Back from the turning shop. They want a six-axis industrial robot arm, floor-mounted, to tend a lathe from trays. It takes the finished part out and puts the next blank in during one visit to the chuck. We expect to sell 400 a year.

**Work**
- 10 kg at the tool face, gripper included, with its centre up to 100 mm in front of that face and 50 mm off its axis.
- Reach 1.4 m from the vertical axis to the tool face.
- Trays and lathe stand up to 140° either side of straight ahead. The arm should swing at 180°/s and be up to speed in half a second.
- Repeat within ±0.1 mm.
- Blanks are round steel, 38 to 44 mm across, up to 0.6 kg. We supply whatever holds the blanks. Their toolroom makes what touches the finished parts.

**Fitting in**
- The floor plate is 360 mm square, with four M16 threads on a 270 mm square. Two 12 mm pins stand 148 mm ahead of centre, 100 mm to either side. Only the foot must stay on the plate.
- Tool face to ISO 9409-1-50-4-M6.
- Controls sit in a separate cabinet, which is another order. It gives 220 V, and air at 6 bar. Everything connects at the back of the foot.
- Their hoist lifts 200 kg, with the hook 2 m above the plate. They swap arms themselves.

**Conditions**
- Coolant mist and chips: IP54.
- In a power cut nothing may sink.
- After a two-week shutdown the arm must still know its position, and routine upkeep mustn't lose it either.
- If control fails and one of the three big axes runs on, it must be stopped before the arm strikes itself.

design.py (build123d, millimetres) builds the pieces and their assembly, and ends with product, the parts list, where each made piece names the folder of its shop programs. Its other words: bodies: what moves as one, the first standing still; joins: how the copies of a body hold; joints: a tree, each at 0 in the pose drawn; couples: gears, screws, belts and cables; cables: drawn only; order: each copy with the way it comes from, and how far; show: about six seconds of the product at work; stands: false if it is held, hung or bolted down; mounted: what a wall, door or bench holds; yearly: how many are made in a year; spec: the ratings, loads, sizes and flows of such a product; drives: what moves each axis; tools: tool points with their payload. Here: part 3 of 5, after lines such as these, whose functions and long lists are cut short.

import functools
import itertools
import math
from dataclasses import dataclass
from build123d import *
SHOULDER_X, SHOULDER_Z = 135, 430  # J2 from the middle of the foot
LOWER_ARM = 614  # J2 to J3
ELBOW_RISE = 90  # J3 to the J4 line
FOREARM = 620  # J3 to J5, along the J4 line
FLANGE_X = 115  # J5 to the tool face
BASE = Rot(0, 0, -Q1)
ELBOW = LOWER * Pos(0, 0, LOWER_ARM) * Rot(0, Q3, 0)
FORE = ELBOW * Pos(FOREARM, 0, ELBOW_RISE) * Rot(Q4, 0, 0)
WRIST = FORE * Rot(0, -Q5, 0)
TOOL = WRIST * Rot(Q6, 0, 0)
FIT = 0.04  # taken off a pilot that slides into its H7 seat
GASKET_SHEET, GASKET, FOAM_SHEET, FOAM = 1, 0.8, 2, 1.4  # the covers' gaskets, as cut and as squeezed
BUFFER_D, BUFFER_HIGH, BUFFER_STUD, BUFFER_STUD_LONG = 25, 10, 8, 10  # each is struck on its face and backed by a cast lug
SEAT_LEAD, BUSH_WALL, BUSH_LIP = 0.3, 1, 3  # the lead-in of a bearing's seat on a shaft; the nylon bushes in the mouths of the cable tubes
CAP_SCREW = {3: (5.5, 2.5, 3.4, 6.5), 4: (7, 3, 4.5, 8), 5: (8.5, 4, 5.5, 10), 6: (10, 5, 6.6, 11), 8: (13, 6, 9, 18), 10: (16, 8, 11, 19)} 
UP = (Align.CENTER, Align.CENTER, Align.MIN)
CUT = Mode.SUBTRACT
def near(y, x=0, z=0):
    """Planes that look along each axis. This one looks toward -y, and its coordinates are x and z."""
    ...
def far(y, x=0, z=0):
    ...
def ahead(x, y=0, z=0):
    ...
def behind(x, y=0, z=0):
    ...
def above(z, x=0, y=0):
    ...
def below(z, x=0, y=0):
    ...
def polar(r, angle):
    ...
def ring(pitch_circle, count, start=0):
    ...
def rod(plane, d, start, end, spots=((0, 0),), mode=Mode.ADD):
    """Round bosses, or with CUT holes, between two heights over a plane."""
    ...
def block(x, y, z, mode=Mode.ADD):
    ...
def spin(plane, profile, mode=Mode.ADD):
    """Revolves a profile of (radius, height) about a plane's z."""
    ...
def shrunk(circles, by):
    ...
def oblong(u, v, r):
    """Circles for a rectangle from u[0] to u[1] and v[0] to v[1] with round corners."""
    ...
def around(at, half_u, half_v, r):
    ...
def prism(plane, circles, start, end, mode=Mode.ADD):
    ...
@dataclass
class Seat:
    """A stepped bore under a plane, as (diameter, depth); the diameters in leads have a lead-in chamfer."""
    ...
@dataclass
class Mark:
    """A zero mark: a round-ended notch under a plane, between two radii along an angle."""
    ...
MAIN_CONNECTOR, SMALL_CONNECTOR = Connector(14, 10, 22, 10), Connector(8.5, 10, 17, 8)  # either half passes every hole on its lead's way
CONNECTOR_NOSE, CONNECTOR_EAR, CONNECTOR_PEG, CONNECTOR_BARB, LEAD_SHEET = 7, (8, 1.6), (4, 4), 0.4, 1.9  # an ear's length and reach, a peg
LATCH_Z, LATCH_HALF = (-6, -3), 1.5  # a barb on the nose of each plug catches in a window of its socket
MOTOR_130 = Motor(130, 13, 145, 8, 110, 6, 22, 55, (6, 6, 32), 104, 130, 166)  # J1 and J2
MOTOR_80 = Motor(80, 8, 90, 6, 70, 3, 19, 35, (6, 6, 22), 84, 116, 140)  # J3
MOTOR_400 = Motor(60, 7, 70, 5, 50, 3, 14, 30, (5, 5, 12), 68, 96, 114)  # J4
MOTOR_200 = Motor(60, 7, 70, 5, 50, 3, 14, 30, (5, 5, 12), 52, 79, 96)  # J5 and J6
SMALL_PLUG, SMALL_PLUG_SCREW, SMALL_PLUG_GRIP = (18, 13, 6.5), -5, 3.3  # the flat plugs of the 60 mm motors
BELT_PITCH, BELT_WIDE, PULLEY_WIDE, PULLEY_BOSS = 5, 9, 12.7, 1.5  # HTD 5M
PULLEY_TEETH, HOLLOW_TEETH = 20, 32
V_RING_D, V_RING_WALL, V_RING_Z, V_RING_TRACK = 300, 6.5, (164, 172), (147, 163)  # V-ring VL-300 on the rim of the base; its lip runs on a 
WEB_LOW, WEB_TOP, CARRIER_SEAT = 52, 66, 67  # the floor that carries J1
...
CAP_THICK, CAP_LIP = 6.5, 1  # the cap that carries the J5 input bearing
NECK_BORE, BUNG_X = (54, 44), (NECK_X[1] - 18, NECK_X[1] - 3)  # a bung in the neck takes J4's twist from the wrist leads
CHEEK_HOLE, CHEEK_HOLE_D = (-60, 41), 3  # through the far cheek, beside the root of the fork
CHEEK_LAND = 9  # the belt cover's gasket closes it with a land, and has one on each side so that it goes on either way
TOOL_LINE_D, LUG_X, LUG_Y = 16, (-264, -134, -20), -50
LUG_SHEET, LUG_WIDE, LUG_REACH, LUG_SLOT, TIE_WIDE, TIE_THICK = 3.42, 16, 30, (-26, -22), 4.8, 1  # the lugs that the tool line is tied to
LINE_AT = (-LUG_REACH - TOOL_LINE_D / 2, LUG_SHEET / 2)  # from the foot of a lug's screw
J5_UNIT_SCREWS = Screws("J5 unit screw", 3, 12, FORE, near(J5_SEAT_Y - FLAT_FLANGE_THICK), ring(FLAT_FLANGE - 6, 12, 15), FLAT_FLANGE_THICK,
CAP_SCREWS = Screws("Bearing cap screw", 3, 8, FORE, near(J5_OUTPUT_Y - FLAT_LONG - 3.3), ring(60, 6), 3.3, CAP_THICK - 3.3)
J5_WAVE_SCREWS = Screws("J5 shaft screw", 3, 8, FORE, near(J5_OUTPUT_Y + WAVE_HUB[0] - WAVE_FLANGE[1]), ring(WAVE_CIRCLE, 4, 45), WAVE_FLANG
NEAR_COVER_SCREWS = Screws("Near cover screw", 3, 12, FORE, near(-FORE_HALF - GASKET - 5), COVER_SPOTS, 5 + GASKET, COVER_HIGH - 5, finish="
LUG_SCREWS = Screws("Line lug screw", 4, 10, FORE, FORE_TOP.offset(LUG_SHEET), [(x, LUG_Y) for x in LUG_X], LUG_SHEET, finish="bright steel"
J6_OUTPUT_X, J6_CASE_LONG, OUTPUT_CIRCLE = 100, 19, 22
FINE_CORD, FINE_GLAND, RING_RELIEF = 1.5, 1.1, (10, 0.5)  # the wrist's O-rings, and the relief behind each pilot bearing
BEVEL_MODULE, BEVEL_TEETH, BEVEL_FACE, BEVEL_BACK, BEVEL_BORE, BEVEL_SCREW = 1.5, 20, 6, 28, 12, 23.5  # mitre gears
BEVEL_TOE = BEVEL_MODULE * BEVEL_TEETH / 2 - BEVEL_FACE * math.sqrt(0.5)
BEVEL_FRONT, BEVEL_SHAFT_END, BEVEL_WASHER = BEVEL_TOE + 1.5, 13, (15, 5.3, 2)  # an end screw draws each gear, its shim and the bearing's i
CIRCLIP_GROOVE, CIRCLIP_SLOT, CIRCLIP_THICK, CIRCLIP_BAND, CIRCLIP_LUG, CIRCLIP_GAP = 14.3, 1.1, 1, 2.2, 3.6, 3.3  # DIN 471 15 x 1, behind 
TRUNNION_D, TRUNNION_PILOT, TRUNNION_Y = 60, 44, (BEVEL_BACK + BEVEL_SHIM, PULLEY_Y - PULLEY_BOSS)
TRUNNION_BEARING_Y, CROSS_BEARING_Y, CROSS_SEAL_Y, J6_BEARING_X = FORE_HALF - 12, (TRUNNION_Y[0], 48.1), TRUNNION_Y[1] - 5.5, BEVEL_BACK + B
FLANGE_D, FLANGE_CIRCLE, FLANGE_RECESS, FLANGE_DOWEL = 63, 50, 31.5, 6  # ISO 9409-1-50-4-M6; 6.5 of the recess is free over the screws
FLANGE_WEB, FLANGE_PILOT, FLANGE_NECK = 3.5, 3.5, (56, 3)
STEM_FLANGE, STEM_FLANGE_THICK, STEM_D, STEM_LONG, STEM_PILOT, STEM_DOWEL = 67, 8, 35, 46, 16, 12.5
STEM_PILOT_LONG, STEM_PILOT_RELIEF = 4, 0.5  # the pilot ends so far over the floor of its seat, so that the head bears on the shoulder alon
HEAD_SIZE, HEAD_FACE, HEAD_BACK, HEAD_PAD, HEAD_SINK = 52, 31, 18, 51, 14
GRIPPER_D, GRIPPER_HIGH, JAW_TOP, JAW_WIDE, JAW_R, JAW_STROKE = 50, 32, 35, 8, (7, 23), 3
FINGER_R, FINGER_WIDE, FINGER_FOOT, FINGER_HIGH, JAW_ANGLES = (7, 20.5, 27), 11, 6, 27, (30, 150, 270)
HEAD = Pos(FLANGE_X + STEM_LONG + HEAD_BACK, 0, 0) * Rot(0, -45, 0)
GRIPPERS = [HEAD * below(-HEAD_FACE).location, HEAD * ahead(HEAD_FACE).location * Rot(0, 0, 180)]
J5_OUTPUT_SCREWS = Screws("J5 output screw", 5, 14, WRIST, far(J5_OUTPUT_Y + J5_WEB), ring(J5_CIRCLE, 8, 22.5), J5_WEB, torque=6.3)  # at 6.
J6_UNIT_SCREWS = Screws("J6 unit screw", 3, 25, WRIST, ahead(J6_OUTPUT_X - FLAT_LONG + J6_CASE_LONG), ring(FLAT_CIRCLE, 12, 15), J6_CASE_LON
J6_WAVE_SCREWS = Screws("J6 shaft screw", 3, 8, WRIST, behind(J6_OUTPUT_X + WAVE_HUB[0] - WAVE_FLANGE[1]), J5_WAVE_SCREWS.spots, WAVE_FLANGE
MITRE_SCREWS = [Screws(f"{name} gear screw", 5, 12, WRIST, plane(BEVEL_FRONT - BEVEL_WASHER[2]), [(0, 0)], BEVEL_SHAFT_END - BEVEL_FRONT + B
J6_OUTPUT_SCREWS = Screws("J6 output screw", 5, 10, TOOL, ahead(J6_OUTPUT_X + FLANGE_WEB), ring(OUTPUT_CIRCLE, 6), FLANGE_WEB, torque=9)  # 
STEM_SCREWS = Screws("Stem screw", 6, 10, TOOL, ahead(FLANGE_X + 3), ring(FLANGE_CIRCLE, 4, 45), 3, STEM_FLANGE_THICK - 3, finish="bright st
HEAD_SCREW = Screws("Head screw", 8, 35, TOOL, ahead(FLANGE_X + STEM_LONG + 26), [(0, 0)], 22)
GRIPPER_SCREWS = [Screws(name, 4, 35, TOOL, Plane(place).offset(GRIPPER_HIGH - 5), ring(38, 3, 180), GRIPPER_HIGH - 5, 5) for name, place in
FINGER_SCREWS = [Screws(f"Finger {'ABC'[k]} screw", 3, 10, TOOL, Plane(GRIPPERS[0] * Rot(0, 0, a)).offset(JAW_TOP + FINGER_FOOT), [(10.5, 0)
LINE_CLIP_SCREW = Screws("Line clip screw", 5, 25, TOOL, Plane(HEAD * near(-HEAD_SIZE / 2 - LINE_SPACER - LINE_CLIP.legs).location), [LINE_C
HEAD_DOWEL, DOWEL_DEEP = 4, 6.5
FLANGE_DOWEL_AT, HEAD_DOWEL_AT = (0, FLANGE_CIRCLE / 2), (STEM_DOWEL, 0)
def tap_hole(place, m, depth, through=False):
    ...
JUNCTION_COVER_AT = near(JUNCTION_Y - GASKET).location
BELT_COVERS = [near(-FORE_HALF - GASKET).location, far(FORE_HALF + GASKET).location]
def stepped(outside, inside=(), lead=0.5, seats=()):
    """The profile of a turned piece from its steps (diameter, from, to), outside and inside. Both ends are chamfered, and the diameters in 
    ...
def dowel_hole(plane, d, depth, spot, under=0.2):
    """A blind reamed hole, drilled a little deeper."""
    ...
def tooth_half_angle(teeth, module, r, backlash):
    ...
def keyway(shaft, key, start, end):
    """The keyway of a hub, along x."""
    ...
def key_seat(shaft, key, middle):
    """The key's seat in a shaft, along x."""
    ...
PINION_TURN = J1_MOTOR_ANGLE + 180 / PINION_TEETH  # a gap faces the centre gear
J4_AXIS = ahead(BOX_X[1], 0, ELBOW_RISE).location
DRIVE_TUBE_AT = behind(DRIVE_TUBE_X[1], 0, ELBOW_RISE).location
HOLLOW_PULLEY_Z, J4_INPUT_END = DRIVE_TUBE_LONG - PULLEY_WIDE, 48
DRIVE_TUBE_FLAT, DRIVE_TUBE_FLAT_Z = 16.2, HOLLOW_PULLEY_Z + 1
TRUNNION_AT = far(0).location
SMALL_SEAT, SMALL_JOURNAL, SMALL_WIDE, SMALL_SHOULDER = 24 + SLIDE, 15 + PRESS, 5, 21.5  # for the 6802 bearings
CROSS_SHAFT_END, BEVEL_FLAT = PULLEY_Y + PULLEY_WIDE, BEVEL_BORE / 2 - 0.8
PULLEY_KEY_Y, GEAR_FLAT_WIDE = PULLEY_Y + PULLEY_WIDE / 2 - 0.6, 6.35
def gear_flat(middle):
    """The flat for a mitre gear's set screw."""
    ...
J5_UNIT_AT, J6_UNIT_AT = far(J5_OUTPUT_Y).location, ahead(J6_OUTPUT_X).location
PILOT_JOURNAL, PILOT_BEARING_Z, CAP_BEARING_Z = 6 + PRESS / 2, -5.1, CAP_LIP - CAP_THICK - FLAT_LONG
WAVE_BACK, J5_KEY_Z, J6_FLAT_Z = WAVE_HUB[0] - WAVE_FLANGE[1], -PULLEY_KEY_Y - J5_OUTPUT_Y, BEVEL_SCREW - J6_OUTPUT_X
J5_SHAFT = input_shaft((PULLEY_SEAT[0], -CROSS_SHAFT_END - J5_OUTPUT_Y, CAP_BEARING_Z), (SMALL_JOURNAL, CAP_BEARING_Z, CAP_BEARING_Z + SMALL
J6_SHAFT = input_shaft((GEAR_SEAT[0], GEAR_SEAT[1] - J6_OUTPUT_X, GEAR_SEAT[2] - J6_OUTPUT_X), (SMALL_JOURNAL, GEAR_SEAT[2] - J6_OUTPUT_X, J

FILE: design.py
@functools.cache
def make_j5_shaft():
    with BuildPart() as shaft:
        spin(Plane.XY, J5_SHAFT)
        key_seat(MOTOR_200.shaft, MOTOR_200.key, J5_KEY_Z)
        J5_WAVE_SCREWS.clear(J5_UNIT_AT)
    return shaft.part


@functools.cache
def make_j6_shaft():
    with BuildPart() as shaft:
        spin(Plane.XY, J6_SHAFT)
        gear_flat(J6_FLAT_Z)
        MITRE_SCREWS[0].tap(J6_UNIT_AT)
        J6_WAVE_SCREWS.clear(J6_UNIT_AT)
    return shaft.part


CAP_AT = near(J5_OUTPUT_Y - FLAT_LONG).location
BEARING_CAP = stepped([(FLAT_SPLINE - FIT, -2.5, 0), (FLAT_BODY - 1, 0, CAP_THICK)], [(36, -2.5, 0), (SMALL_SEAT, 0, CAP_THICK - CAP_LIP), (SMALL_SHOULDER, CAP_THICK - CAP_LIP, CAP_THICK)], 0.3, (SMALL_SEAT,))


@functools.cache
def make_bearing_cap():
    with BuildPart() as cap:
        spin(Plane.XY, BEARING_CAP)
        CAP_SCREWS.clear(CAP_AT)
    return cap.part


FLANGE_AT, FLANGE_THICK = ahead(J6_OUTPUT_X).location, FLANGE_X - J6_OUTPUT_X
TOOL_FLANGE = stepped(
    [(FLANGE_NECK[0], -FLANGE_PILOT, FLANGE_NECK[1] - FLANGE_PILOT), (FLANGE_D, FLANGE_NECK[1] - FLANGE_PILOT, FLANGE_THICK)],
    [(FLAT_OUTPUT, -FLANGE_PILOT, 0), (RING_RELIEF[0], 0, RING_RELIEF[1]), (0, RING_RELIEF[1], FLANGE_WEB), (FLANGE_RECESS, FLANGE_WEB, FLANGE_THICK)],
)
FLANGE_MARK = Mark(above(FLANGE_THICK), 0, (FLANGE_D / 2 - 2, FLANGE_D / 2), FLANGE_THICK + 1)


@functools.cache
def make_tool_flange():
    with BuildPart() as flange:
        spin(Plane.XY, TOOL_FLANGE)
        J6_OUTPUT_SCREWS.clear(FLANGE_AT)
        STEM_SCREWS.tap(FLANGE_AT)
        FLANGE_MARK.cut()
        dowel_hole(above(FLANGE_THICK), FLANGE_DOWEL, DOWEL_DEEP, FLANGE_DOWEL_AT)
    return flange.part


STEM_AT = ahead(FLANGE_X).location
STEM = stepped([(FLANGE_RECESS - FIT, -3, 0), (STEM_FLANGE, 0, STEM_FLANGE_THICK), (STEM_D, STEM_FLANGE_THICK, STEM_LONG), (STEM_PILOT - FIT, STEM_LONG, STEM_LONG + STEM_PILOT_LONG)])


@functools.cache
def make_stem():
    with BuildPart() as stem:
        spin(Plane.XY, STEM)
        STEM_SCREWS.clear(STEM_AT)
        HEAD_SCREW.tap(STEM_AT)
        rod(Plane.XY, FLANGE_DOWEL, 0, STEM_FLANGE_THICK, [FLANGE_DOWEL_AT], CUT)
        dowel_hole(above(STEM_LONG), HEAD_DOWEL, DOWEL_DEEP, HEAD_DOWEL_AT)
    return stem.part


HEAD_STEM_FACE = Plane(HEAD.inverse() * behind(FLANGE_X + STEM_LONG).location)
HEAD_SEAT = Seat(HEAD_STEM_FACE, [(STEM_PILOT, STEM_PILOT_LONG + STEM_PILOT_RELIEF)])


@functools.cache
def make_head():
    half = HEAD_SIZE / 2
    with BuildPart() as head:
        Box(HEAD_SIZE, HEAD_SIZE, HEAD_SIZE)
        split(bisect_by=HEAD_STEM_FACE, keep=Keep.BOTTOM)
        rod(below(-half), HEAD_PAD, 0, HEAD_FACE - half)
        rod(ahead(half), HEAD_PAD, 0, HEAD_FACE - half)
        HEAD_SEAT.cut()
        dowel_hole(HEAD_STEM_FACE, HEAD_DOWEL, DOWEL_DEEP, HEAD_DOWEL_AT)
        HEAD_SCREW.clear(HEAD)
        rod(Plane(HEAD_SCREW.places(HEAD)[0]), HEAD_SINK, 0, HEAD_SIZE, mode=CUT)
        for screws in (*GRIPPER_SCREWS, LINE_CLIP_SCREW):
            screws.tap(HEAD)
    return head.part


FINGER_AT = GRIPPERS[0] * Rot(0, 0, JAW_ANGLES[0]) * Pos(0, 0, JAW_TOP)


@functools.cache
def make_finger():
    with BuildPart() as finger:
        block((FINGER_R[0], FINGER_R[2]), (-FINGER_WIDE / 2, FINGER_WIDE / 2), (0, FINGER_FOOT))
        block(FINGER_R[1:], (-FINGER_WIDE / 2, FINGER_WIDE / 2), (0, FINGER_HIGH))
        FINGER_SCREWS[0].clear(FINGER_AT)
    return finger.part


ELBOW_COVER_AT = ahead(ELBOW_COVER_FACE).location


@functools.cache
def make_elbow_cover():
    with BuildPart() as cover:
        prism(Plane.XY, ELBOW_COVER, 0, ELBOW_COVER_THICK)
        fillet(cover.faces().sort_by(Axis.Z)[0].edges(), ELBOW_COVER_EDGE)
        ELBOW_COVER_SCREWS.clear(ELBOW_COVER_AT)
        rod(Plane.XY, J3_PAD_WINDOW, 0, ELBOW_COVER_THICK, [J3_PAD_AT], CUT)
        rod(above(ELBOW_COVER_THICK), LEAD_HOLLOW[0], -LEAD_HOLLOW[1], 0, [LEAD_HOLLOW_AT], CUT)
    return cover.part


HARNESS_PLATE_AT, LID_AT, HATCH_AT = near(ARM_FACE).location, Pos(0, 0, DRUM_TOP + FOAM), Pos(0, 0, HATCH_Z + GASKET)
PANEL_AT, BATTERY_COVER_AT = ahead(PANEL_FACE).location, ahead(BATTERY_FACE - BATTERY_SHEET).location
BATTERY_OUTLINE, BATTERY_OPENING = around(BATTERY_AT, 61.5, 33, 5), around(BATTERY_AT, 51, 28, 4)


@functools.cache
def make_harness_plate():
    with BuildPart() as plate:
        prism(Plane.XY, PLATE_OUTLINE, 0, PLATE_SHEET)
        PLATE_SCREWS.clear(HARNESS_PLATE_AT)
    return plate.part


@functools.cache
def make_turret_lid():
    with BuildPart() as lid:
        prism(Plane.XY, LID_OUTLINE, 0, LID_SHEET)
        LID_SCREWS.clear(LID_AT)
        rod(Plane.XY, LID_HOLE, 0, LID_SHEET, [LID_GROMMET], CUT)
    return lid.part


@functools.cache
def make_hatch():
    with BuildPart() as hatch:
        prism(Plane.XY, HATCH, 0, HATCH_SHEET)
        HATCH_SCREWS.clear(HATCH_AT)
    return hatch.part


HATCH_PLATE_AT = Pos(0, 0, LEDGE_Z[1])


@functools.cache
def make_main_lead_plate():
    with BuildPart() as plate:
        prism(Plane.XY, MAIN_PLATE, 0, LEAD_SHEET)
        for spot in MAIN_SOCKETS.values():
            prism(Plane.XY, around(spot, MAIN_CONNECTOR.wide / 2 + CONNECTOR_EAR[1] + 0.1, MAIN_CONNECTOR.high / 2 + 0.2, 0.3), 0, LEAD_SHEET, CUT)
        MAIN_PLATE_SCREWS.clear(MAIN_PLATE_AT)
    return plate.part

@functools.cache
def make_lead_plate():
    with BuildPart() as plate:
        prism(Plane.XY, HATCH_PLATE, 0, LEAD_SHEET)
        prism(Plane.XY, HATCH_PLATE_ARM, 0, LEAD_SHEET)
        rod(Plane.XY, CONNECTOR_PEG[1] + 0.1, 0, LEAD_SHEET, HATCH_SOCKETS.values(), CUT)
        rod(Plane.XY, HATCH_PLATE_SCREW.hole, 0, LEAD_SHEET, HATCH_PLATE_SCREW.spots + WRIST_CLIP_SCREW.spots, CUT)
    return plate.part


def gasket(outline, opening, screws, frame, thick=GASKET_SHEET):
    """A flat gasket as it is cut, with a land round each of its cover's screws."""
    spots = [(p.position.X, p.position.Y) for p in screws.places(frame)]
    with BuildPart() as part:
        prism(Plane.XY, outline, 0, thick)
        prism(Plane.XY, opening, 0, thick, CUT)
        rod(Plane.XY, screws.hole + 6.5, 0, thick, spots)
        prism(Plane.XY, outline, 0, thick, Mode.INTERSECT)
        rod(Plane.XY, screws.hole, 0, thick, spots, CUT)
    return part.part


@functools.cache
def make_panel_gasket():
    return gasket(PANEL_OUTLINE, PANEL_OPENING, PANEL_SCREWS, PANEL_AT)


@functools.cache
def make_battery_gasket():
    return gasket(BATTERY_OUTLINE, BATTERY_OPENING, BATTERY_SCREWS, PANEL_AT)


@functools.cache
def make_junction_gasket():
    return gasket(JUNCTION, JUNCTION_OPENING, JUNCTION_SCREWS, JUNCTION_COVER_AT)


@functools.cache
def make_lid_gasket():
    return gasket(LID_OUTLINE, LID_OPENING, LID_SCREWS, LID_AT, FOAM_SHEET)


@functools.cache
def make_elbow_gasket():
    with BuildPart() as part:
        add(gasket(ELBOW_COVER, ELBOW_ROOM, ELBOW_COVER_SCREWS, ELBOW_COVER_AT))
        rod(Plane.XY, J3_PAD_BOSS - 1, 0, GASKET_SHEET, [J3_PAD_AT])
        rod(Plane.XY, BUFFER_D + 0.4, 0, GASKET_SHEET, [J3_PAD_AT], CUT)
    return part.part


@functools.cache
def make_hatch_gasket():
    return gasket(HATCH, HATCH_OPENING, HATCH_SCREWS, HATCH_AT)


@functools.cache
def make_belt_gasket():
    with BuildPart() as part:
        add(gasket(COVER_OUTLINE, [(0, 0, (FLAT_FLANGE + 1) / 2), shrunk(COVER_OUTLINE, 10)[1]], NEAR_COVER_SCREWS, BELT_COVERS[0]))
        rod(Plane.XY, CHEEK_LAND, 0, GASKET_SHEET, [(CHEEK_HOLE[0], side * CHEEK_HOLE[1]) for side in (1, -1)])
    return part.part


@functools.cache
def make_connector_panel():
    with BuildPart() as panel:
        prism(Plane.XY, PANEL_OUTLINE, 0, PANEL_SHEET)
        prism(Plane.XY, BATTERY_OPENING, 0, PANEL_SHEET, CUT)
        prism(Plane.XY, around(POWER_AT, 32.5, 17.5, 2), 0, PANEL_SHEET, CUT)
        rod(Plane.XY, 25.5, 0, PANEL_SHEET, [SIGNAL_AT], CUT)
        rod(Plane.XY, UNION_THREAD, 0, PANEL_SHEET, [AIR_AT, *TOOL_AIR_AT], CUT)
        PANEL_SCREWS.clear(PANEL_AT)
        BATTERY_SCREWS.tap(PANEL_AT)
        POWER_SCREWS.clear(PANEL_AT)
    return panel.part


@functools.cache
def make_battery_cover():
    with BuildPart() as cover:
        prism(Plane.XY, BATTERY_OUTLINE, 0, BATTERY_SHEET)
        rod(Plane.XY, 3, 0, BATTERY_SHEET, BOARD_SCREWS.spots, CUT)
        BATTERY_SCREWS.clear(BATTERY_COVER_AT)
        CELL_SCREWS.tap(BATTERY_COVER_AT)
    return cover.part


@functools.cache
def make_line_lug():
    with BuildPart() as lug:
        prism(Plane.XY, oblong((-LUG_WIDE / 2, LUG_WIDE / 2), (-LUG_REACH, 7), 3), 0, LUG_SHEET)
        prism(Plane.XY, oblong((-3.5, 3.5), LUG_SLOT, 0.8), 0, LUG_SHEET, CUT)
        rod(Plane.XY, LUG_SCREWS.hole, 0, LUG_SHEET, mode=CUT)
    return lug.part


def motor_plate(half_u, half_v, spots):
    """Carries a 60 mm motor; the slots let it slide along x to tension the belt."""
    with BuildPart() as plate:
        prism(Plane.XY, around((0, 0), half_u, half_v, 5), 0, MOTOR_PLATE)
        rod(Plane.XY, MOTOR_200.pilot + 0.3, 0, MOTOR_PLATE, mode=CUT)
        rod(Plane.XY, MOTOR_200.screw, 0, MOTOR_PLATE, ring(MOTOR_200.pitch_circle, 4, 45), CUT)
        with BuildSketch():
            with Locations(*spots):
                SlotOverall(7.8, 4.8)
        extrude(amount=MOTOR_PLATE, mode=CUT)
    return plate.part


@functools.cache
def make_j4_motor_plate():
    return motor_plate(32, 41.5, J4_PLATE_SPOTS)


@functools.cache
def make_wrist_motor_plate():
    return motor_plate(WRIST_PLATE[0] / 2, WRIST_PLATE[1] / 2, WRIST_PLATE_SPOTS)


@functools.cache
def make_battery_board():
    with BuildPart() as board:
        Box(*BOARD_SIZE, 1.6, align=UP)
        rod(Plane.XY, 3.2, 0, 1.6, BOARD_HOLES, CUT)
    return board.part


# ================================================================ bought parts
@functools.cache
def make_cap_screw(m, length):
    head, key = CAP_SCREW[m][:2]
    with BuildPart() as screw:
        spin(Plane.XY, [(0, -length), (m / 2, -length), (m / 2, 0), (head / 2, 0), (head / 2, 0.9 * m), (head / 2 - 0.1 * m, m), (0, m)])
        with BuildSketch(Plane.XY.offset(m)):
            RegularPolygon(key / 2, 6, major_radius=False)
        extrude(amount=-0.55 * m, mode=CUT)
    return screw.part


@functools.cache
def make_set_screw(m, length):
    with BuildPart() as screw:
        spin(Plane.XY, [(0, -length), (0.35 * m, -length), (m / 2, 0.15 * m - length), (m / 2, 0), (0, 0)])
        with BuildSketch():
            RegularPolygon(m / 4, 6, major_radius=False)
        extrude(amount=-0.45 * m, mode=CUT)
    return screw.part


@functools.cache
def make_sleeve(outside, bore, high):
    """A dowel, cell, spacer or ring of a bearing."""
    with BuildPart() as part:
        spin(Plane.XY, stepped([(outside, 0, high)], [(bore, 0, high)] if bore else (), 0.3))
    return part.part


def make_inner_ring(bore, outside, wide):  # the balls and cage are left out
    return make_sleeve(bore + (outside - bore) * 0.32, bore, wide)


@functools.cache
def make_outer_ring(bore, outside, wide):
    """The seals lie 0.3 under the faces of the ring."""
    lip, rim = bore + (outside - bore) * 0.32 + 0.2, bore + (outside - bore) * 0.75
    with BuildPart() as part:
        spin(Plane.XY, stepped([(outside, 0, wide)], [(lip, 0, wide)], 0.3))
        rod(Plane.XY, rim, 0, 0.3, mode=CUT)
        rod(Plane.XY, rim, wide - 0.3, wide, mode=CUT)
    return part.part


@functools.cache
def make_circlip():
    r = CIRCLIP_GROOVE / 2
    with BuildPart() as clip:
        rod(Plane.XY, 2 * r + 1.6 * CIRCLIP_BAND, 0, CIRCLIP_THICK, [(0, 0.2 * CIRCLIP_BAND)])
        block((-1.5 * CIRCLIP_GAP, 1.5 * CIRCLIP_GAP), (-2 * r, 0), (0, CIRCLIP_THICK))
        rod(Plane.XY, 2 * (r + CIRCLIP_LUG), 0, CIRCLIP_THICK, mode=Mode.INTERSECT)
        rod(Plane.XY, 2 * r, 0, CIRCLIP_THICK, mode=CUT)
        block((-CIRCLIP_GAP / 2, CIRCLIP_GAP / 2), (-2 * r, 0), (0, CIRCLIP_THICK), CUT)
        rod(Plane.XY, 1.7, 0, CIRCLIP_THICK, [polar(r + CIRCLIP_LUG / 2, a) for a in (248, 292)], CUT)  # for the pliers
    return clip.part


@functools.cache
def make_v_ring():
    """It is 270 inside when free, and is drawn stretched on its seat, with its lip 0.2 into the track."""
    r, high = V_RING_D / 2, V_RING_Z[1] - V_RING_Z[0] + 0.2
    with BuildPart() as part:
        spin(Plane.XY, [(r, 0), (r + V_RING_WALL, 0), (r + V_RING_WALL, 4), (r + 1.5, 4.8), (r + V_RING_WALL + 0.5, high - 1), (r + V_RING_WALL, high), (r, 5.8)])
    return part.part


@functools.cache
def make_shaft_seal(shaft, outside, wide):
    with BuildPart() as seal:
        r, t = shaft / 2, min(2, (outside - shaft) / 8)
        spin(Plane.XY, [(outside / 2, 0), (outside / 2, wide), (r + t / 2, wide), (r, 2.5), (r + t / 2, 1), (r + 1.5 * t, 1), (r + 1.5 * t, wide - t), (outside / 2 - t, wide - t), (outside / 2 - t, 0)])
    return seal.part


@functools.cache
def make_o_ring(bore, cord):
    with BuildPart() as part:
        Torus((bore + cord) / 2, cord / 2)
    return part.part


@functools.cache
def make_key(key):
    with BuildPart() as part:
        with BuildSketch(Plane((0, 0, 0), (0, 0, 1), (1, 0, 0))):
            SlotOverall(key[2], key[0])
        extrude(amount=key[1])
    return part.part


def key_place(m):
    """Where the key lies on a motor's rotor."""
    return Pos(m.shaft / 2 - m.key[1] * 0.6, 0, key_middle(m))


def key_middle(m):
    return m.shaft_long - m.key[2] / 2 - (1.25 if m.square == 60 else 3)


def motor_section(m, start, end):
    """The motor's square body, its corners hollowed for the screws."""
    half = m.square / 2
    prism(Plane.XY, around((0, 0), half, half, 0.13 * m.square), start, end)
    rod(Plane.XY, 2.5 * m.screw, start, end, ring(m.pitch_circle, 4, 45), CUT)
    rod(Plane.XY, 3.6 * m.screw, start, end, ring(m.pitch_circle + 2.2 * m.screw, 4, 45), CUT)


def sockets(m):
    """Where the power and encoder plugs go on a large motor, and their threads."""
    return [(ahead(m.square / 2, 0, 15 - m.stator).location, 28 if m.square > 100 else 17), (ahead(0.33 * m.square, 0, (-m.brake - m.length) / 2).location, 22 if m.square > 100 else 15)]


def flat_sockets(m):
    """Where the power and encoder plugs go on a small motor; their leads leave along x."""
    turns = (0, 0) if m is MOTOR_400 else (180, -90)
    return [far(m.square / 2, 0, z).location * Rot(0, 0, turn) for z, turn in zip((13 - m.stator, -m.brake - 6.5), turns)]


def keyed_outline(play=0):
    """The socket of a flat plug; one corner is cut off."""
    return shrunk([(6, 4, 0.5), (0, 4, 0.5), (0, -4, 0.5), (4, -4, 0.5), (6, -2, 0.5)], -play)


def flat_socket(place):
    prism(Plane(place), keyed_outline(), 0, 3)
    tap_hole(place * Pos(SMALL_PLUG_SCREW, 0), 3, 6)


@functools.cache
def make_flat_plug():
    with BuildPart() as plug:
        prism(Plane.XY, around((0, 0), SMALL_PLUG[0] / 2, SMALL_PLUG[1] / 2, 1.5), 0, SMALL_PLUG[2])
        prism(Plane.XY, keyed_outline(0.1), 0, 3.2, CUT)
        rod(Plane.XY, 3.4, 0, SMALL_PLUG_GRIP, [(SMALL_PLUG_SCREW, 0)], CUT)
        rod(Plane.XY, 6, SMALL_PLUG_GRIP, SMALL_PLUG[2], [(SMALL_PLUG_SCREW, 0)], CUT)
    return plug.part


def nose_outline(c, play=0):
    """The nose of an in-line plug; one corner is cut off."""
    u, v = c.wide / 2 - 1.5, c.high / 2 - 1.5
    return shrunk([(u, v, 0.5), (-u, v, 0.5), (-u, -v, 0.5), (u - 2, -v, 0.5), (u, 2 - v, 0.5)], -play)


@functools.cache
def make_lead_plug(c):
    with BuildPart() as plug:
        prism(Plane.XY, around((0, 0), c.wide / 2, c.high / 2, 0.5), 0, c.plug)
        prism(Plane.XY, nose_outline(c), -CONNECTOR_NOSE, 0)
        top = c.high / 2 - 1
        prism(ahead(0), [(top, LATCH_Z[0], 0), (top + CONNECTOR_BARB, LATCH_Z[1], 0), (top, LATCH_Z[1], 0)], -LATCH_HALF, LATCH_HALF)
    return plug.part


def lead_socket(c):
    prism(Plane.XY, around((0, 0), c.wide / 2, c.high / 2, 0.5), -c.socket, 0)
    prism(Plane.XY, nose_outline(c, 0.03), -CONNECTOR_NOSE - 0.2, 0, CUT)
    block((-LATCH_HALF - 0.2, LATCH_HALF + 0.2), (0, c.high), LATCH_Z, CUT)


@functools.cache
def make_main_socket():
    """It is pushed through its plate as far as its flange, and two ears spring out."""
    c, (long, reach) = MAIN_CONNECTOR, CONNECTOR_EAR
    with BuildPart() as socket:
        lead_socket(c)
        prism(Plane.XY, around((0, 0), c.wide / 2 + reach + 1.4, c.high / 2 + 1, 0.5), -long - LEAD_SHEET - 1.5, -long - LEAD_SHEET)
        prism(Plane.XY, around((0, 0), c.wide / 2 + reach, c.high / 2, 0.5), -long - LEAD_SHEET, -long - 0.3)
        root, tip = c.wide / 2, c.wide / 2 + reach + 0.1 + CONNECTOR_BARB
        for turn in (0, 180):
            prism(Plane(Rot(0, 0, turn) * near(0).location), [(root, 0, 0), (root - 0.8, 0, 0), (tip - 0.8, -long, 0), (tip, -long, 0)], -2, 2)
    return socket.part


@functools.cache
def make_small_socket():
    """It lies on its plate, and a slit peg snaps through it."""
    c, (at, d) = SMALL_CONNECTOR, CONNECTOR_PEG
    foot = near(-c.high / 2, 0, -at)
    with BuildPart() as socket:
        lead_socket(c)
        spin(foot, [(0, 0), (d / 2, 0), (d / 2, LEAD_SHEET), (d / 2 + CONNECTOR_BARB, LEAD_SHEET), (d / 2 - 0.6, LEAD_SHEET + 2.5), (0, LEAD_SHEET + 2.5)])
        prism(foot, around((0, 0), d, d / 2 - 1, 0), 0, LEAD_SHEET + 3, CUT)
    return socket.part


@functools.cache
def make_motor_stator(m):
    half = m.square / 2
    with BuildPart() as stator:
        motor_section(m, -m.stator, -m.flange)
        prism(Plane.XY, around((0, 0), half, half, 0.1 * m.square), -m.flange, 0)
        rod(Plane.XY, m.pilot - FIT, 0, m.pilot_high)
        rod(Plane.XY, CAP_SCREW[m.screw][2], -m.flange, 0, ring(m.pitch_circle, 4, 45), CUT)
        rod(Plane.XY, m.shaft + 0.1, -m.stator, m.pilot_high, mode=CUT)
        rod(Plane.XY, 0.5 * m.square + 1, 9 - m.stator, -m.flange - 4, mode=CUT)
        if m.square > 60:
            rod(Plane(sockets(m)[0][0]), sockets(m)[0][1], 0, 12)
        else:
            flat_socket(flat_sockets(m)[0])
    return stator.part


@functools.cache
def make_motor_rotor(m):
    with BuildPart() as rotor:
        rod(Plane.XY, m.shaft - FIT / 2, 12 - m.length, m.shaft_long)
        rod(Plane.XY, 0.5 * m.square, 9.1 - m.stator, -m.flange - 4.1)  # magnets
        rod(Plane.XY, 0.62 * m.square, 10 - m.brake, 14 - m.brake)  # brake disc
        rod(Plane.XY, 0.45 * m.square, 10 - m.length, 12 - m.length)  # code disc
        key_seat(m.shaft, m.key, key_middle(m))
        if m.square > 60:
            rod(above(m.shaft_long), m.screw - (2 if m.square > 100 else 1), -16, 0, mode=CUT)
    return rotor.part


@functools.cache
def make_motor_brake(m):
    with BuildPart() as brake:
        motor_section(m, -m.brake, -m.stator)
        rod(Plane.XY, m.shaft + 1, -m.brake, -m.stator, mode=CUT)
        rod(Plane.XY, 0.62 * m.square + 2, 9.8 - m.brake, 14.2 - m.brake, mode=CUT)
    return brake.part


@functools.cache
def make_motor_encoder(m):
    with BuildPart() as encoder:
        rod(Plane.XY, 0.7 * m.square + 12 * (m.square == 60), -m.length, -m.brake)
        fillet(encoder.edges().sort_by(Axis.Z)[0], 0.05 * m.square)
        if m.square > 60:
            rod(Plane(sockets(m)[1][0]), sockets(m)[1][1], -3, 12 + 0.12 * m.square)
        else:
            block((-9, 9), (20, m.square / 2), (-m.brake - 15.5, -m.brake))
            flat_socket(flat_sockets(m)[1])
        rod(Plane.XY, 0.45 * m.square + 6, 6 - m.length, -m.brake, mode=CUT)
    return encoder.part


def plug_places(m):
    (power, _), (signal, _) = sockets(m)
    return power * Pos(0, 0, 12), signal * Pos(0, 0, 12 + 0.12 * m.square)


def plug_long(d):
    return round((1.9 if d > 20 else 1) * d)


def plug_outlet(d):
    """Where the cable leaves an angled plug."""
    return ahead(1.25 * d, 0, plug_long(d))


@functools.cache
def make_plug(d):
    """A keyed round plug on a socket of that thread; its elbow and cable clamp point along x."""
    with BuildPart() as plug:
        r, long = d / 2, plug_long(d)
        spin(Plane.XY, [(r, 0), (r, -9), (r + 4, -9), (r + 4, 0.3 * long), (r + 1, 0.35 * long), (r + 1, long), (0, long), (0, 0)])
        with Locations((0, 0, long)):
            Sphere(r + 1.5)
        spin(plug_outlet(d), [(0, 0), (r - 4, 0), (r + 1.5, -0.15 * d), (r + 1.5, -0.55 * d), (r - 1, -0.6 * d), (r - 1, -1.25 * d), (0, -1.25 * d)])
    return plug.part


@functools.cache
def make_j1_case():
    with BuildPart() as case:
        spin(Plane.XY, stepped([(J1_CASE - FIT, CARRIER_SEAT + 9, J1_FLANGE_Z[0]), (J1_FLANGE, *J1_FLANGE_Z), (J1_CASE - FIT, J1_FLANGE_Z[1], J1_TOP - 3.2), (J1_CASE - 4, J1_TOP - 3.2, J1_TOP)], [(166.1, CARRIER_SEAT + 9, 90), (172, 90, 118), (166.1, 118, J1_TOP)]))
        J1_CASE_SCREWS.clear()
    return case.part


@functools.cache
def make_j1_carrier():
    with BuildPart() as carrier:
        spin(Plane.XY, stepped([(J1_CARRIER - FIT, CARRIER_SEAT, CARRIER_SEAT + 8.5), (166, CARRIER_SEAT + 8.5, 90.1), (171.6, 90.1, 117.9), (166, 117.9, J1_TOP)], [(TUBE_FLANGE + 1, CARRIER_SEAT, 84), (60.1, 84, 124), (J1_HUB + 2, 124, J1_TOP)]))
        J1_CARRIER_SCREWS.tap()
    return carrier.part


@functools.cache
def make_j1_input():
    with BuildPart() as shaft:
        spin(Plane.XY, stepped([(65, 80, 83.9), (60, 83.9, 124.1), (J1_HUB - FIT, 124.1, J1_HUB_TOP)], [(J1_BORE, 80, J1_HUB_TOP)]))
        GEAR_SCREWS.tap()
    return shaft.part


def cycloid_case(body, flange, flange_y, back_y, carrier, screws, frame):
    """The case of a solid cycloidal reducer; z runs from the arm's middle plane toward the output."""
    low, high, top = -flange_y[1], -flange_y[0], -CARRIER_Y - 6
    with BuildPart() as case:
        spin(Plane.XY, stepped([(body - 4, -back_y, 3.2 - back_y), (body - FIT, 3.2 - back_y, low), (flange, low, high), (body, high, top)], [(carrier + 0.1, -back_y, low), (carrier + 6, low, high), (carrier + 0.1, high, top)]))
        screws.clear(frame)
    return case.part


def cycloid_carrier(flange_y, back_y, carrier, hub, screws, frame):
    low, high = -flange_y[1], -flange_y[0]
    with BuildPart() as part:
        spin(Plane.XY, stepped([(carrier - FIT, 1 - back_y, low + 0.1), (carrier + 5.6, low + 0.1, high - 0.1), (carrier - FIT, high - 0.1, -CARRIER_Y)], [(hub + 3, 1 - back_y, 44), (20.4, 44, -CARRIER_Y)]))
        screws.tap(frame)
    return part.part


J2_AXIS, J3_AXIS = near(0, SHOULDER_X, SHOULDER_Z).location, near(0).location
J2_CARRIER_AT, J3_CARRIER_AT = near(0).location, near(0, 0, LOWER_ARM).location


def make_j2_case():
    return cycloid_case(J2_BODY, J2_FLANGE, J2_FLANGE_Y, J2_BACK_Y, J2_CARRIER, J2_CASE_SCREWS, J2_AXIS)


def make_j2_carrier():
    return cycloid_carrier(J2_FLANGE_Y, J2_BACK_Y, J2_CARRIER, 36, SHOULDER_SCREWS, J2_CARRIER_AT)


def make_j3_case():
    return cycloid_case(J3_BODY, J3_FLANGE, J3_FLANGE_Y, J3_BACK_Y, J3_CARRIER, J3_CASE_SCREWS, J3_AXIS)


def make_j3_carrier():
    return cycloid_carrier(J3_FLANGE_Y, J3_BACK_Y, J3_CARRIER, 30, ELBOW_SCREWS, J3_CARRIER_AT)


@functools.cache
def make_input_gear(m, motor_y, hub):
    """The input gear of a cycloidal reducer, bored for its motor; the teeth aren't drawn"""
    end = m.shaft_long - motor_y
    with BuildPart() as gear:
        spin(Plane.XY, stepped([(hub, end - m.key[2] - 6, 42), (20, 42, 58)], [(m.shaft, end - m.key[2] - 6, end), (m.screw - 1.4 + 0.9 * (m.square < 100), end, 58)]))
        keyway(m.shaft, m.key, end - m.key[2] - 6, end)
    return gear.part


@functools.cache
def make_j4_unit_housing():
    with BuildPart() as case:
        spin(Plane.XY, stepped([(J4_UNIT_BODY - FIT, -J4_UNIT_BACK, 0), (J4_UNIT_OD, 0, J4_UNIT_FLANGE), (J4_UNIT_BODY - FIT, J4_UNIT_FLANGE, J4_UNIT_OUT - 1)], [(35.1, -J4_UNIT_BACK, 2), (80, 2, 12), (76.1, 12, J4_UNIT_OUT - 1)]))
        rod(Plane.XY, 4.5, 0, J4_UNIT_FLANGE, J4_RING_SCREWS.spots, CUT)
        GUARD_SCREWS.tap(J4_AXIS)
    return case.part


@functools.cache
def make_j4_unit_output():
    with BuildPart() as disc:
        spin(Plane.XY, stepped([(79.6, 2.1, 11.9), (76, 11.9, J4_UNIT_OUT)], [(35.4, 2.1, J4_UNIT_OUT - 4), (HUB_PILOT, J4_UNIT_OUT - 4, J4_UNIT_OUT)]))
        J4_HUB_SCREWS.tap(J4_AXIS)
    return disc.part


@functools.cache
def make_j4_unit_input():
    with BuildPart() as shaft:
        spin(Plane.XY, stepped([(J4_INPUT_END - FIT, -J4_UNIT_INPUT, -J4_UNIT_BACK - 0.1), (35, -J4_UNIT_BACK - 0.1, J4_UNIT_OUT - 2.5)], [(DRIVE_TUBE_BORE, -J4_UNIT_INPUT, J4_UNIT_OUT - 2.5)]))
        rod(Plane.XY, 3, -J4_UNIT_INPUT, -J4_UNIT_BACK - 0.1, DRIVE_TUBE_SCREWS.spots, CUT)
    return shaft.part


def flat_housing(*outside):
    """The housing of a flat strain wave unit, with its circular spline; the output face is z = 0."""
    spin(Plane.XY, stepped([*outside, (FLAT_STEP, outside[-1][2], -FLAT_PROUD)], [(FLAT_SPLINE, -FLAT_LONG, -14.1), (52.4, -14.1, -7), (FLAT_OUTPUT + 0.1, -7, -FLAT_PROUD)], 0.3))


@functools.cache
def make_j5_housing():
    seat = J5_SEAT_Y - J5_OUTPUT_Y
    with BuildPart() as case:
        flat_housing((FLAT_BODY - FIT, -FLAT_LONG, seat - FLAT_FLANGE_THICK), (FLAT_FLANGE, seat - FLAT_FLANGE_THICK, seat), (FLAT_BODY - FIT, seat, -FORK_HALF - J5_OUTPUT_Y))
        J5_UNIT_SCREWS.clear(J5_UNIT_AT)
        CAP_SCREWS.tap(J5_UNIT_AT)
    return case.part


@functools.cache
def make_j6_housing():
    with BuildPart() as case:
        flat_housing((FLAT_BODY - FIT, -FLAT_LONG, J6_CASE_LONG - FLAT_LONG))
        J6_UNIT_SCREWS.clear(J6_UNIT_AT)
    return case.part


def flat_output(screws, frame):
    with BuildPart() as disc:
        spin(Plane.XY, stepped([(52, -14, -7.1), (FLAT_OUTPUT - FIT, -7.1, 0)], [(FLAT_BORE, -14, 0)], 0.3))
        screws.tap(frame)
    return disc.part


def make_j5_output():
    return flat_output(J5_OUTPUT_SCREWS, J5_UNIT_AT)


def make_j6_output():
    return flat_output(J6_OUTPUT_SCREWS, J6_UNIT_AT)


@functools.cache
def make_wave_generator():
    """It is drawn round, and without its bearing"""
    with BuildPart() as wave:
        spin(Plane.XY, stepped([(FLAT_SPLINE - 1, -24, -19), (38, -19, WAVE_HUB[1])], [(WAVE_FLANGE[0] + 2, -24, WAVE_HUB[0]), (WAVE_BORE, *WAVE_HUB)], 0.3))
        J6_WAVE_SCREWS.tap(J6_UNIT_AT)
    return wave.part

@functools.cache
def make_mitre_gear(turn):
    """A straight mitre gear; the apex of its pitch cone is the origin."""
    pitch_r = BEVEL_MODULE * BEVEL_TEETH / 2
    cone, half = pitch_r * math.sqrt(2), math.sqrt(0.5)
    flank = [(math.tan(math.pi / 4 + math.atan(h / cone)), math.degrees(tooth_half_angle(BEVEL_TEETH / half, BEVEL_MODULE, cone + h, 0.09) / half)) for h in (-1.25 * BEVEL_MODULE, -0.6 * BEVEL_MODULE, 0, 0.5 * BEVEL_MODULE, BEVEL_MODULE)]
    outline = [polar(r, turn + 360 * k / BEVEL_TEETH + side * a) for k in range(BEVEL_TEETH) for side in (-1, 1) for r, a in flank[::-side]]
    with BuildPart() as gear:
        loft([Face(Wire.make_polygon([(u * z, v * z, z) for u, v in outline])) for z in (8, 19)], ruled=True)
        spin(Plane.XY, [(0, BEVEL_FRONT), (BEVEL_TOE - 1.5, BEVEL_FRONT), (BEVEL_TOE + 2, BEVEL_TOE - 2), (pitch_r + 2, pitch_r - 2), (pitch_r - 3, pitch_r + 3), (0, pitch_r + 3)], Mode.INTERSECT)
        rod(Plane.XY, 24, pitch_r + 1, BEVEL_BACK)
        rod(Plane.XY, BEVEL_BORE, 0, BEVEL_BACK, mode=CUT)
        rod(ahead(0, 0, BEVEL_SCREW), 4, 0, 13, mode=CUT)
    return gear.part


def pulley_tip(teeth):
    return teeth * BELT_PITCH / math.tau - 0.572


@functools.cache
def make_pulley(teeth, bore, flanged=False):
    """An HTD 5M pulley with a set screw in a groove; the small ones have a keyway. Only those on the motors have flanges, so that a belt slides on to the other."""
    tip = pulley_tip(teeth)
    with BuildPart() as pulley:
        rod(Plane.XY, 2 * tip, 0, PULLEY_WIDE)
        with BuildSketch():
            with PolarLocations(tip + 0.4, teeth):
                SlotOverall(5.1, 3.3)
        extrude(amount=PULLEY_WIDE, mode=CUT)
        if flanged:
            rod(Plane.XY, 36, 0, 1.2)
            rod(Plane.XY, 36, PULLEY_WIDE - 1.2, PULLEY_WIDE)
        if teeth == PULLEY_TEETH:
            rod(Plane.XY, 17.8, -PULLEY_BOSS, 0)
            keyway(bore, MOTOR_200.key, -PULLEY_BOSS, PULLEY_WIDE)
        rod(Plane.XY, bore, -PULLEY_BOSS, PULLEY_WIDE, mode=CUT)
        rod(ahead(0, 0, PULLEY_WIDE / 2), 4, 0, tip + 1, mode=CUT)
    return pulley.part


@functools.cache
def make_belt(teeth, small, large):
    """An HTD 5M belt round a pulley at the origin and one further along x; its teeth are left out"""
    c = belt_centres(teeth, small, large)
    land = [(0, 0, pulley_tip(small)), (c, 0, pulley_tip(large))]
    with BuildPart() as belt:
        prism(Plane.XY, shrunk(land, -1.75), (PULLEY_WIDE - BELT_WIDE) / 2, (PULLEY_WIDE + BELT_WIDE) / 2)
        prism(Plane.XY, land, 0, PULLEY_WIDE, CUT)
    return belt.part


@functools.cache
def make_buffer():
    with BuildPart() as part:
        spin(Plane.XY, stepped([(BUFFER_STUD, -BUFFER_STUD_LONG, 0), (BUFFER_D, 0, BUFFER_HIGH)]))
    return part.part


@functools.cache
def make_eye_bolt(m):
    with BuildPart() as eye:  # DIN 580
        rod(Plane.XY, m, -EYE_SHANK[m], 0)
        Cone(1.25 * m, 0.75 * m, m - 1, align=UP)
        with Locations((0, 0, 2.25 * m)):
            Torus(1.75 * m, m / 2, rotation=(90, 0, 0))
    return eye.part


def hexagon(flats, start, end):
    with BuildSketch(Plane.XY.offset(start), mode=Mode.PRIVATE) as section:
        RegularPolygon(flats / 2, 6, major_radius=False)
    extrude(section.sketch, end - start)


@functools.cache
def make_grease_plug(thread_d, flats):
    with BuildPart() as plug:
        rod(Plane.XY, thread_d, -6, 0)
        hexagon(flats, 0, 3.5)
        spin(Plane.XY, [(0, 3), (2, 3), (2, 6), (3.2, 7.5), (2, 10), (0, 10)])
    return plug.part


@functools.cache
def make_gland(thread_d, bore, outside, high):
    """A cable gland, conduit fitting or push-in fitting; its thread points down."""
    with BuildPart() as gland:
        rod(Plane.XY, thread_d, -6, 0)
        hexagon(outside, 0, 0.25 * high)
        spin(Plane.XY, [(0, 0), (outside / 2 - 1, 0), (outside / 2 - 1, 0.4 * high), (outside / 2, 0.4 * high), (outside / 2, 0.85 * high), (outside / 2 - 1.5, high), (0, high)])
        rod(Plane.XY, bore, -6, high, mode=CUT)
    return gland.part


def inner_collet(bore):
    """The end of a bulkhead union that stands inside the wall."""
    rod(Plane.XY, UNION_THREAD, 3 - UNION_INSIDE, 0)
    rod(Plane.XY, bore + 3, -UNION_INSIDE, 0)
    rod(Plane.XY, bore, -UNION_INSIDE, 0, mode=CUT)


@functools.cache
def make_union(bore, flats):
    """A bulkhead union, with a push-in collet at each end."""
    with BuildPart() as union:
        add(make_gland(UNION_THREAD, bore, flats, 14))
        inner_collet(bore)
    return union.part


@functools.cache
def make_grease_union():
    with BuildPart() as union:
        inner_collet(6)
        hexagon(14, 0, 4)
        spin(Plane.XY, [(0, 4), (2, 4), (2, 7), (3.2, 8.5), (2, 11), (0, 11)])
    return union.part


@functools.cache
def make_conduit_fitting():
    with BuildPart() as fitting:
        spin(Plane.XY, stepped([(CONDUIT_THREAD, -6, 0), (FITTING_D + 3, 0, 4), (FITTING_D, 4, FITTING_HIGH)], [(CONDUIT_BORE, -6, FITTING_HIGH)], 0.8))
    return fitting.part


@functools.cache
def make_band(outside, bore, high):
    """A washer, or the band of a clamp."""
    with BuildPart() as band:
        rod(Plane.XY, outside, 0, high)
        rod(Plane.XY, bore, 0, high, mode=CUT)
    return band.part


@functools.cache
def make_bush(outside, bore):
    """It is pushed into the mouth of a tube of those sizes, and gives the cables a round edge."""
    with BuildPart() as bush:
        rod(Plane.XY, outside, 0, BUSH_LIP)
        rod(Plane.XY, bore, -8, 0)
        rod(Plane.XY, bore - 2 * BUSH_WALL, -8, BUSH_LIP, mode=CUT)
        fillet(bush.faces().sort_by(Axis.Z)[-1].inner_wires()[0].edges(), 2)
    return bush.part


def elbow_bend(d):
    return d / 2 + 3


@functools.cache
def make_conduit_elbow(d, thread_d):
    """An elbow fitting for a conduit of that diameter; it turns toward x."""
    with BuildPart() as fitting:
        with BuildSketch():
            Circle(d / 2 + 1.5)
            Circle(thread_d / 2 - 2, mode=CUT)
        revolve(axis=Axis((elbow_bend(d), 0, 0), (0, 1, 0)), revolution_arc=90)
        rod(Plane.XY, thread_d, -6, 0)
        rod(Plane.XY, thread_d - 4, -6, 0, mode=CUT)
    return fitting.part


@functools.cache
def make_conduit():
    """The corrugated conduit along the lower arm. Below the lower saddle it bends with J2; it is drawn stiff"""
    r, knee = CONDUIT_D / 2, Vector(CONDUIT_RUN[1])
    runs = [Plane(knee, z_dir=Vector(end) - knee) for end in CONDUIT_RUN[::2]]
    with BuildPart() as conduit:
        with Locations(knee):
            Sphere(r - 0.5)
        for plane, end in zip(runs, CONDUIT_RUN[::2]):
            long = (Vector(end) - knee).length
            ribs = [(radius, long - CONDUIT_PITCH * (k + f)) for k in range(int(long / CONDUIT_PITCH) - 3) for radius, f in ((r, 0), (r, 0.5), (r - 1.8, 0.75))]
            spin(plane, [(0, 0), (0, long), *ribs, (r - 1.8, 0)])
        for plane, end in zip(runs, CONDUIT_RUN[::2]):
            rod(plane, CONDUIT_BORE, -3, (Vector(end) - knee).length, mode=CUT)
    return conduit.part


@functools.cache
def make_saddle():
    """A two-hole saddle clamp, as it sits on its cuff."""
    r = CUFF_D / 2
    with BuildPart() as saddle:
        prism(far(0), [(r + SADDLE_SHEET, 0, 0), (-r - SADDLE_SHEET, 0, 0), (0, -r, r + SADDLE_SHEET)], -6, 6)
        block((-32, 32), (-6, 6), (0, SADDLE_SHEET))
        prism(far(0), [(r, 1, 0), (-r, 1, 0), (0, -r, r)], -6, 6, CUT)
        rod(Plane.XY, 5.5, 0, SADDLE_SHEET, [(-26, 0), (26, 0)], CUT)
    return saddle.part


@functools.cache
def make_p_clip(c):
    """The bundle runs along x; the screw hole is the origin."""
    with BuildPart() as clip:
        rod(ahead(0), c.bore + 2 * c.wall, -c.wide / 2, c.wide / 2, [c.loop])
        block((-c.wide / 2, c.wide / 2), (-c.reach, c.screw + 1), (0, c.legs))
        rod(ahead(0), c.bore, -c.wide / 2, c.wide / 2, [c.loop], CUT)
        rod(Plane.XY, c.screw + 0.4, 0, c.legs, mode=CUT)
    return clip.part


@functools.cache
def make_cable_tie():
    """Round the tool line and through the slot of its lug."""
    inside = [(LUG_SLOT[0], 0, 0.05), (LUG_SLOT[0], LUG_SHEET, 0.05), (*LINE_AT, TOOL_LINE_D / 2 + 0.05)]
    with BuildPart() as tie:
        prism(ahead(0), shrunk(inside, -TIE_THICK), -TIE_WIDE / 2, TIE_WIDE / 2)
        prism(ahead(0), inside, -TIE_WIDE / 2, TIE_WIDE / 2, CUT)
    return tie.part


@functools.cache
def make_ring_terminal():
    with BuildPart() as terminal:  # 4 mm2, M5
        prism(Plane.XY, [(0, 0, 4.25), (8, 0, 2.4)], 0, EARTH_PALM)
        rod(ahead(0, 0, 2.4), 4.8, 8.75, 15.75)
        rod(Plane.XY, 5.3, 0, EARTH_PALM, mode=CUT)
    return terminal.part


def make_grommet(hole, wall, lanes):
    """A slit grommet, with a hole for each cable or bundle."""
    with BuildPart() as grommet:
        r, lip = hole / 2, hole / 2 + 1.5
        spin(Plane.XY, [(0, -2), (lip, -2), (lip, 0), (r, 0), (r, wall), (lip, wall), (lip, wall + 2), (0, wall + 2)])
        for u, v, d in lanes:
            rod(Plane.XY, d, -2, wall + 2, [(u, v)], CUT)
    return grommet.part


@functools.cache
def make_bung():
    """A slit taper bung; it is drawn half a millimetre over its bore."""
    taper = (NECK_BORE[0] - NECK_BORE[1]) / 2 / (NECK_X[1] - J4_FLANGE_X[0] + FOREARM)
    with BuildPart() as bung:
        Cone(*(NECK_BORE[1] / 2 + 0.25 + taper * (NECK_X[1] - x) for x in BUNG_X), BUNG_X[1] - BUNG_X[0], align=UP)
        for u, v, d in WRIST_LANES:
            rod(Plane.XY, d, 0, BUNG_X[1] - BUNG_X[0], [(u, v)], CUT)
    return bung.part


@functools.cache
def make_power_connector():
    """A heavy-duty bulkhead housing, size 10B, with its insert and lever pins."""
    with BuildPart() as housing:
        prism(Plane.XY, around((0, 0), 46.5, 21.7, 4), 0, 3.5)
        prism(Plane.XY, around((0, 0), 36.5, 21, 4), 3.5, 29)
        prism(Plane.XY, around((0, 0), 30.5, 17, 2), -14, 0)
        prism(Plane.XY, around((0, 0), 31.5, 17, 2), 16, 29, CUT)
        rod(near(0, 0, 18), 6, -26, 26, [(-20, 0), (20, 0)])
        rod(Plane.XY, 4.5, 0, 3.5, POWER_HOLES, CUT)
    return housing.part


@functools.cache
def make_signal_connector():
    with BuildPart() as socket:
        rod(Plane.XY, 25, -12, 0)
        hexagon(29, 0, 4)
        rod(Plane.XY, 23, 4, 20)
        rod(Plane.XY, 19, 8, 20, mode=CUT)
    return socket.part


@functools.cache
def make_nut(m, flats, high):
    with BuildPart() as nut:
        hexagon(flats, 0, high)
        rod(Plane.XY, m, 0, high, mode=CUT)
    return nut.part


@functools.cache
def make_standoff(m, flats, long, stud):
    with BuildPart() as post:
        hexagon(flats, 0, long)
        rod(Plane.XY, m, -stud, 0)
        rod(Plane.XY, m, long - 2 * m, long, mode=CUT)
    return post.part


GRIPPER_PORTS = [Rot(0, 0, 40) * ahead(GRIPPER_D / 2, 0, z).location for z in (7, 18)]


@functools.cache
def make_gripper_body():
    with BuildPart() as body:
        spin(Plane.XY, stepped([(GRIPPER_D, 0, GRIPPER_HIGH)], (), 0.8))
        for angle in JAW_ANGLES:  # T-slots of the jaws
            plane = Plane(Rot(0, 0, angle))
            prism(plane, around((15, 0), 11 + JAW_STROKE - 3, JAW_WIDE / 2 + 0.05, 0), GRIPPER_HIGH - 5, GRIPPER_HIGH, CUT)
            prism(plane, around((15, 0), 8 + JAW_STROKE, JAW_WIDE / 2 + 2.05, 0), GRIPPER_HIGH - 9.05, GRIPPER_HIGH - 4.95, CUT)
        rod(Plane.XY, 4.5, 0, GRIPPER_HIGH, GRIPPER_SCREWS[0].spots, CUT)
        rod(Plane.XY, 8, GRIPPER_HIGH - 5, GRIPPER_HIGH, GRIPPER_SCREWS[0].spots, CUT)
        rod(Plane.XY, 4, 0, GRIPPER_HIGH, [polar(GRIPPER_D / 2 - 1, a) for a in (0, 120)], CUT)  # grooves for the jaw switches
        for port in GRIPPER_PORTS:
            rod(Plane(port), 5, -7, 0, mode=CUT)
    return body.part


@functools.cache
def make_gripper_jaw():
    with BuildPart() as jaw:
        block(JAW_R, (-JAW_WIDE / 2, JAW_WIDE / 2), (GRIPPER_HIGH - 5, JAW_TOP))
        block(JAW_R, (-JAW_WIDE / 2 - 2, JAW_WIDE / 2 + 2), (GRIPPER_HIGH - 9, GRIPPER_HIGH - 5))
        rod(above(JAW_TOP), 3, -6, 0, FINGER_SCREWS[0].spots, CUT)
    return jaw.part


# ================================================================ where the bought parts sit
TURN = Rot(0, 0, 180)
MOTORS = {  # the motor, its place, and its rotor's turn
    "J1": (MOTOR_130, below(J1_PAD_Z, *J1_MOTOR_AT).location * TURN, 180 - PINION_TURN),
    "J2": (MOTOR_130, near(J2_MOTOR_Y, SHOULDER_X, SHOULDER_Z).location * TURN, 180),
    "J3": (MOTOR_80, ELBOW * near(J3_MOTOR_Y).location * TURN, 180),
    "J4": (MOTOR_400, ELBOW * behind(BULKHEAD_X[0], J4_MOTOR_Y, ELBOW_RISE).location * TURN, 90),
    "J5": (MOTOR_200, FORE * near(-WRIST_MOTOR_Y, J5_MOTOR_X).location, 90),
    "J6": (MOTOR_200, FORE * far(WRIST_MOTOR_Y, J6_MOTOR_X).location, -90),
}
ROTORS = {j: place * Rot(0, 0, turn) for j, (_, place, turn) in MOTORS.items()}
LARGE, SMALL, WRIST_MOTORS = ("J1", "J2"), ("J4", "J5", "J6"), ("J5", "J6")
PLUG_TURNS = {"J1": 180, "J2": 40, "J3": 0}
PULLEY_RISE = {j: Pos(0, 0, BULKHEAD_X[0] - DRIVE_TUBE_X[0] - PULLEY_WIDE if j == "J4" else PULLEY_Y - WRIST_MOTOR_Y) for j in SMALL}
J5_INPUT_AT = FORE * J5_UNIT_AT * Rot(0, 0, -90)
CROSS_SHAFT_AT = WRIST * TRUNNION_AT * Rot(0, 0, -90)
J6_INPUT_AT = WRIST * J6_UNIT_AT
PULLEYS = [*(ROTORS[j] * PULLEY_RISE[j] for j in SMALL), FORE * near(-PULLEY_Y).location * Rot(0, 0, 90), CROSS_SHAFT_AT * Pos(0, 0, PULLEY_Y)]
HOLLOW_PULLEY_AT = ELBOW * DRIVE_TUBE_AT * Pos(0, 0, HOLLOW_PULLEY_Z) * Rot(0, 0, -90)
SMALL_KEYS = [*(ROTORS[j] * key_place(MOTOR_200) for j in SMALL), J5_INPUT_AT * Pos(4, 0, J5_KEY_Z), CROSS_SHAFT_AT * Pos(4, 0, PULLEY_KEY_Y)]
MITRE_GEARS = [WRIST * ahead(0).location, WRIST * TRUNNION_AT * Rot(0, 0, -90)]
SET_SCREWS = [*(p * ahead(13, 0, PULLEY_WIDE / 2).location for p in PULLEYS)]
LONG_SET_SCREWS = [HOLLOW_PULLEY_AT * ahead(DRIVE_TUBE_FLAT + 6, 0, PULLEY_WIDE / 2).location, *(p * ahead(BEVEL_FLAT + 6, 0, BEVEL_SCREW).location for p in MITRE_GEARS)]
FLAT_PLUGS = {j: [MOTORS[j][1] * place for place in flat_sockets(MOTORS[j][0])] for j in SMALL}
BEARINGS = {"Drive tube bearing": (35, 47, 7), "Trunnion bearing": (TRUNNION_D, 78, 10), "Cross shaft bearing": (15, 24, 5), "J5 input bearing": (15, 24, 5), "J6 input bearing": (15, 42, 13), "Pilot bearing": (6, FLAT_BORE, 5)}
BEARING_AT = {
    "Drive tube bearing": [ELBOW * ahead(BULKHEAD_X[0], 0, ELBOW_RISE).location],
    "Trunnion bearing": [WRIST * far(TRUNNION_BEARING_Y).location],
    "Cross shaft bearing": [WRIST * far(y).location for y in CROSS_BEARING_Y],
    "J5 input bearing": [J5_INPUT_AT * Pos(0, 0, CAP_BEARING_Z)],
    "J6 input bearing": [WRIST * ahead(J6_BEARING_X).location],
    "Pilot bearing": [place * Pos(0, 0, PILOT_BEARING_Z) for place in (J5_INPUT_AT, J6_INPUT_AT)],
}
JAWS = [[TOOL * g * Rot(0, 0, a) for a in JAW_ANGLES] for g in GRIPPERS]
TOOL_PORTS = [g * port for g in GRIPPERS for port in GRIPPER_PORTS]
JUNCTION_ELBOW_AT = JUNCTION_COVER_AT * Pos(*CONDUIT_AT, JUNCTION_COVER_DEEP) * Rot(0, 0, 25)
CELL_PLANES = [Plane((BATTERY_FACE, CELL_Y, z), (0, 1 if z > BATTERY_AT[1] else -1, 0), (1, 0, 0)).location for _, z in CELL_SCREWS.spots]
CELLS = [p * ahead(-CELL_LONG / 2, *CELL_CLIP.loop).location for p in CELL_PLANES]
BOARD_PLACE = BASE * ahead(BATTERY_FACE + BOARD_STAND, *BOARD_AT).location
BUNDLE_CLIP_AT = BASE * BUNDLE_SCREW.places()[0] * Pos(0, 0, -HARNESS_CLIP.legs)
TUBE_BUSHES = [Pos(0, 0, TUBE_TOP), below(TUBE_SEAT - TUBE_SPIGOT).location]
EARTH_AT = BASE * EARTH_SCREW.places()[0] * Pos(0, 0, -EARTH_SCREW.grip) * Rot(0, 0, EARTH_ANGLE)
ARM_CLIP_PLACE = UPRIGHT_INSIDE.location * Pos(*ARM_CLIP_AT) * Rot(0, 0, 90)
WRIST_CLIP_PLACE = ELBOW * WRIST_CLIP_SCREW.places()[0] * Rot(180, 0, 90)
MAIN_CONNECTORS = {name: MAIN_PLATE_AT * Pos(*spot, LEAD_SHEET + CONNECTOR_EAR[0]) for name, spot in MAIN_SOCKETS.items()}
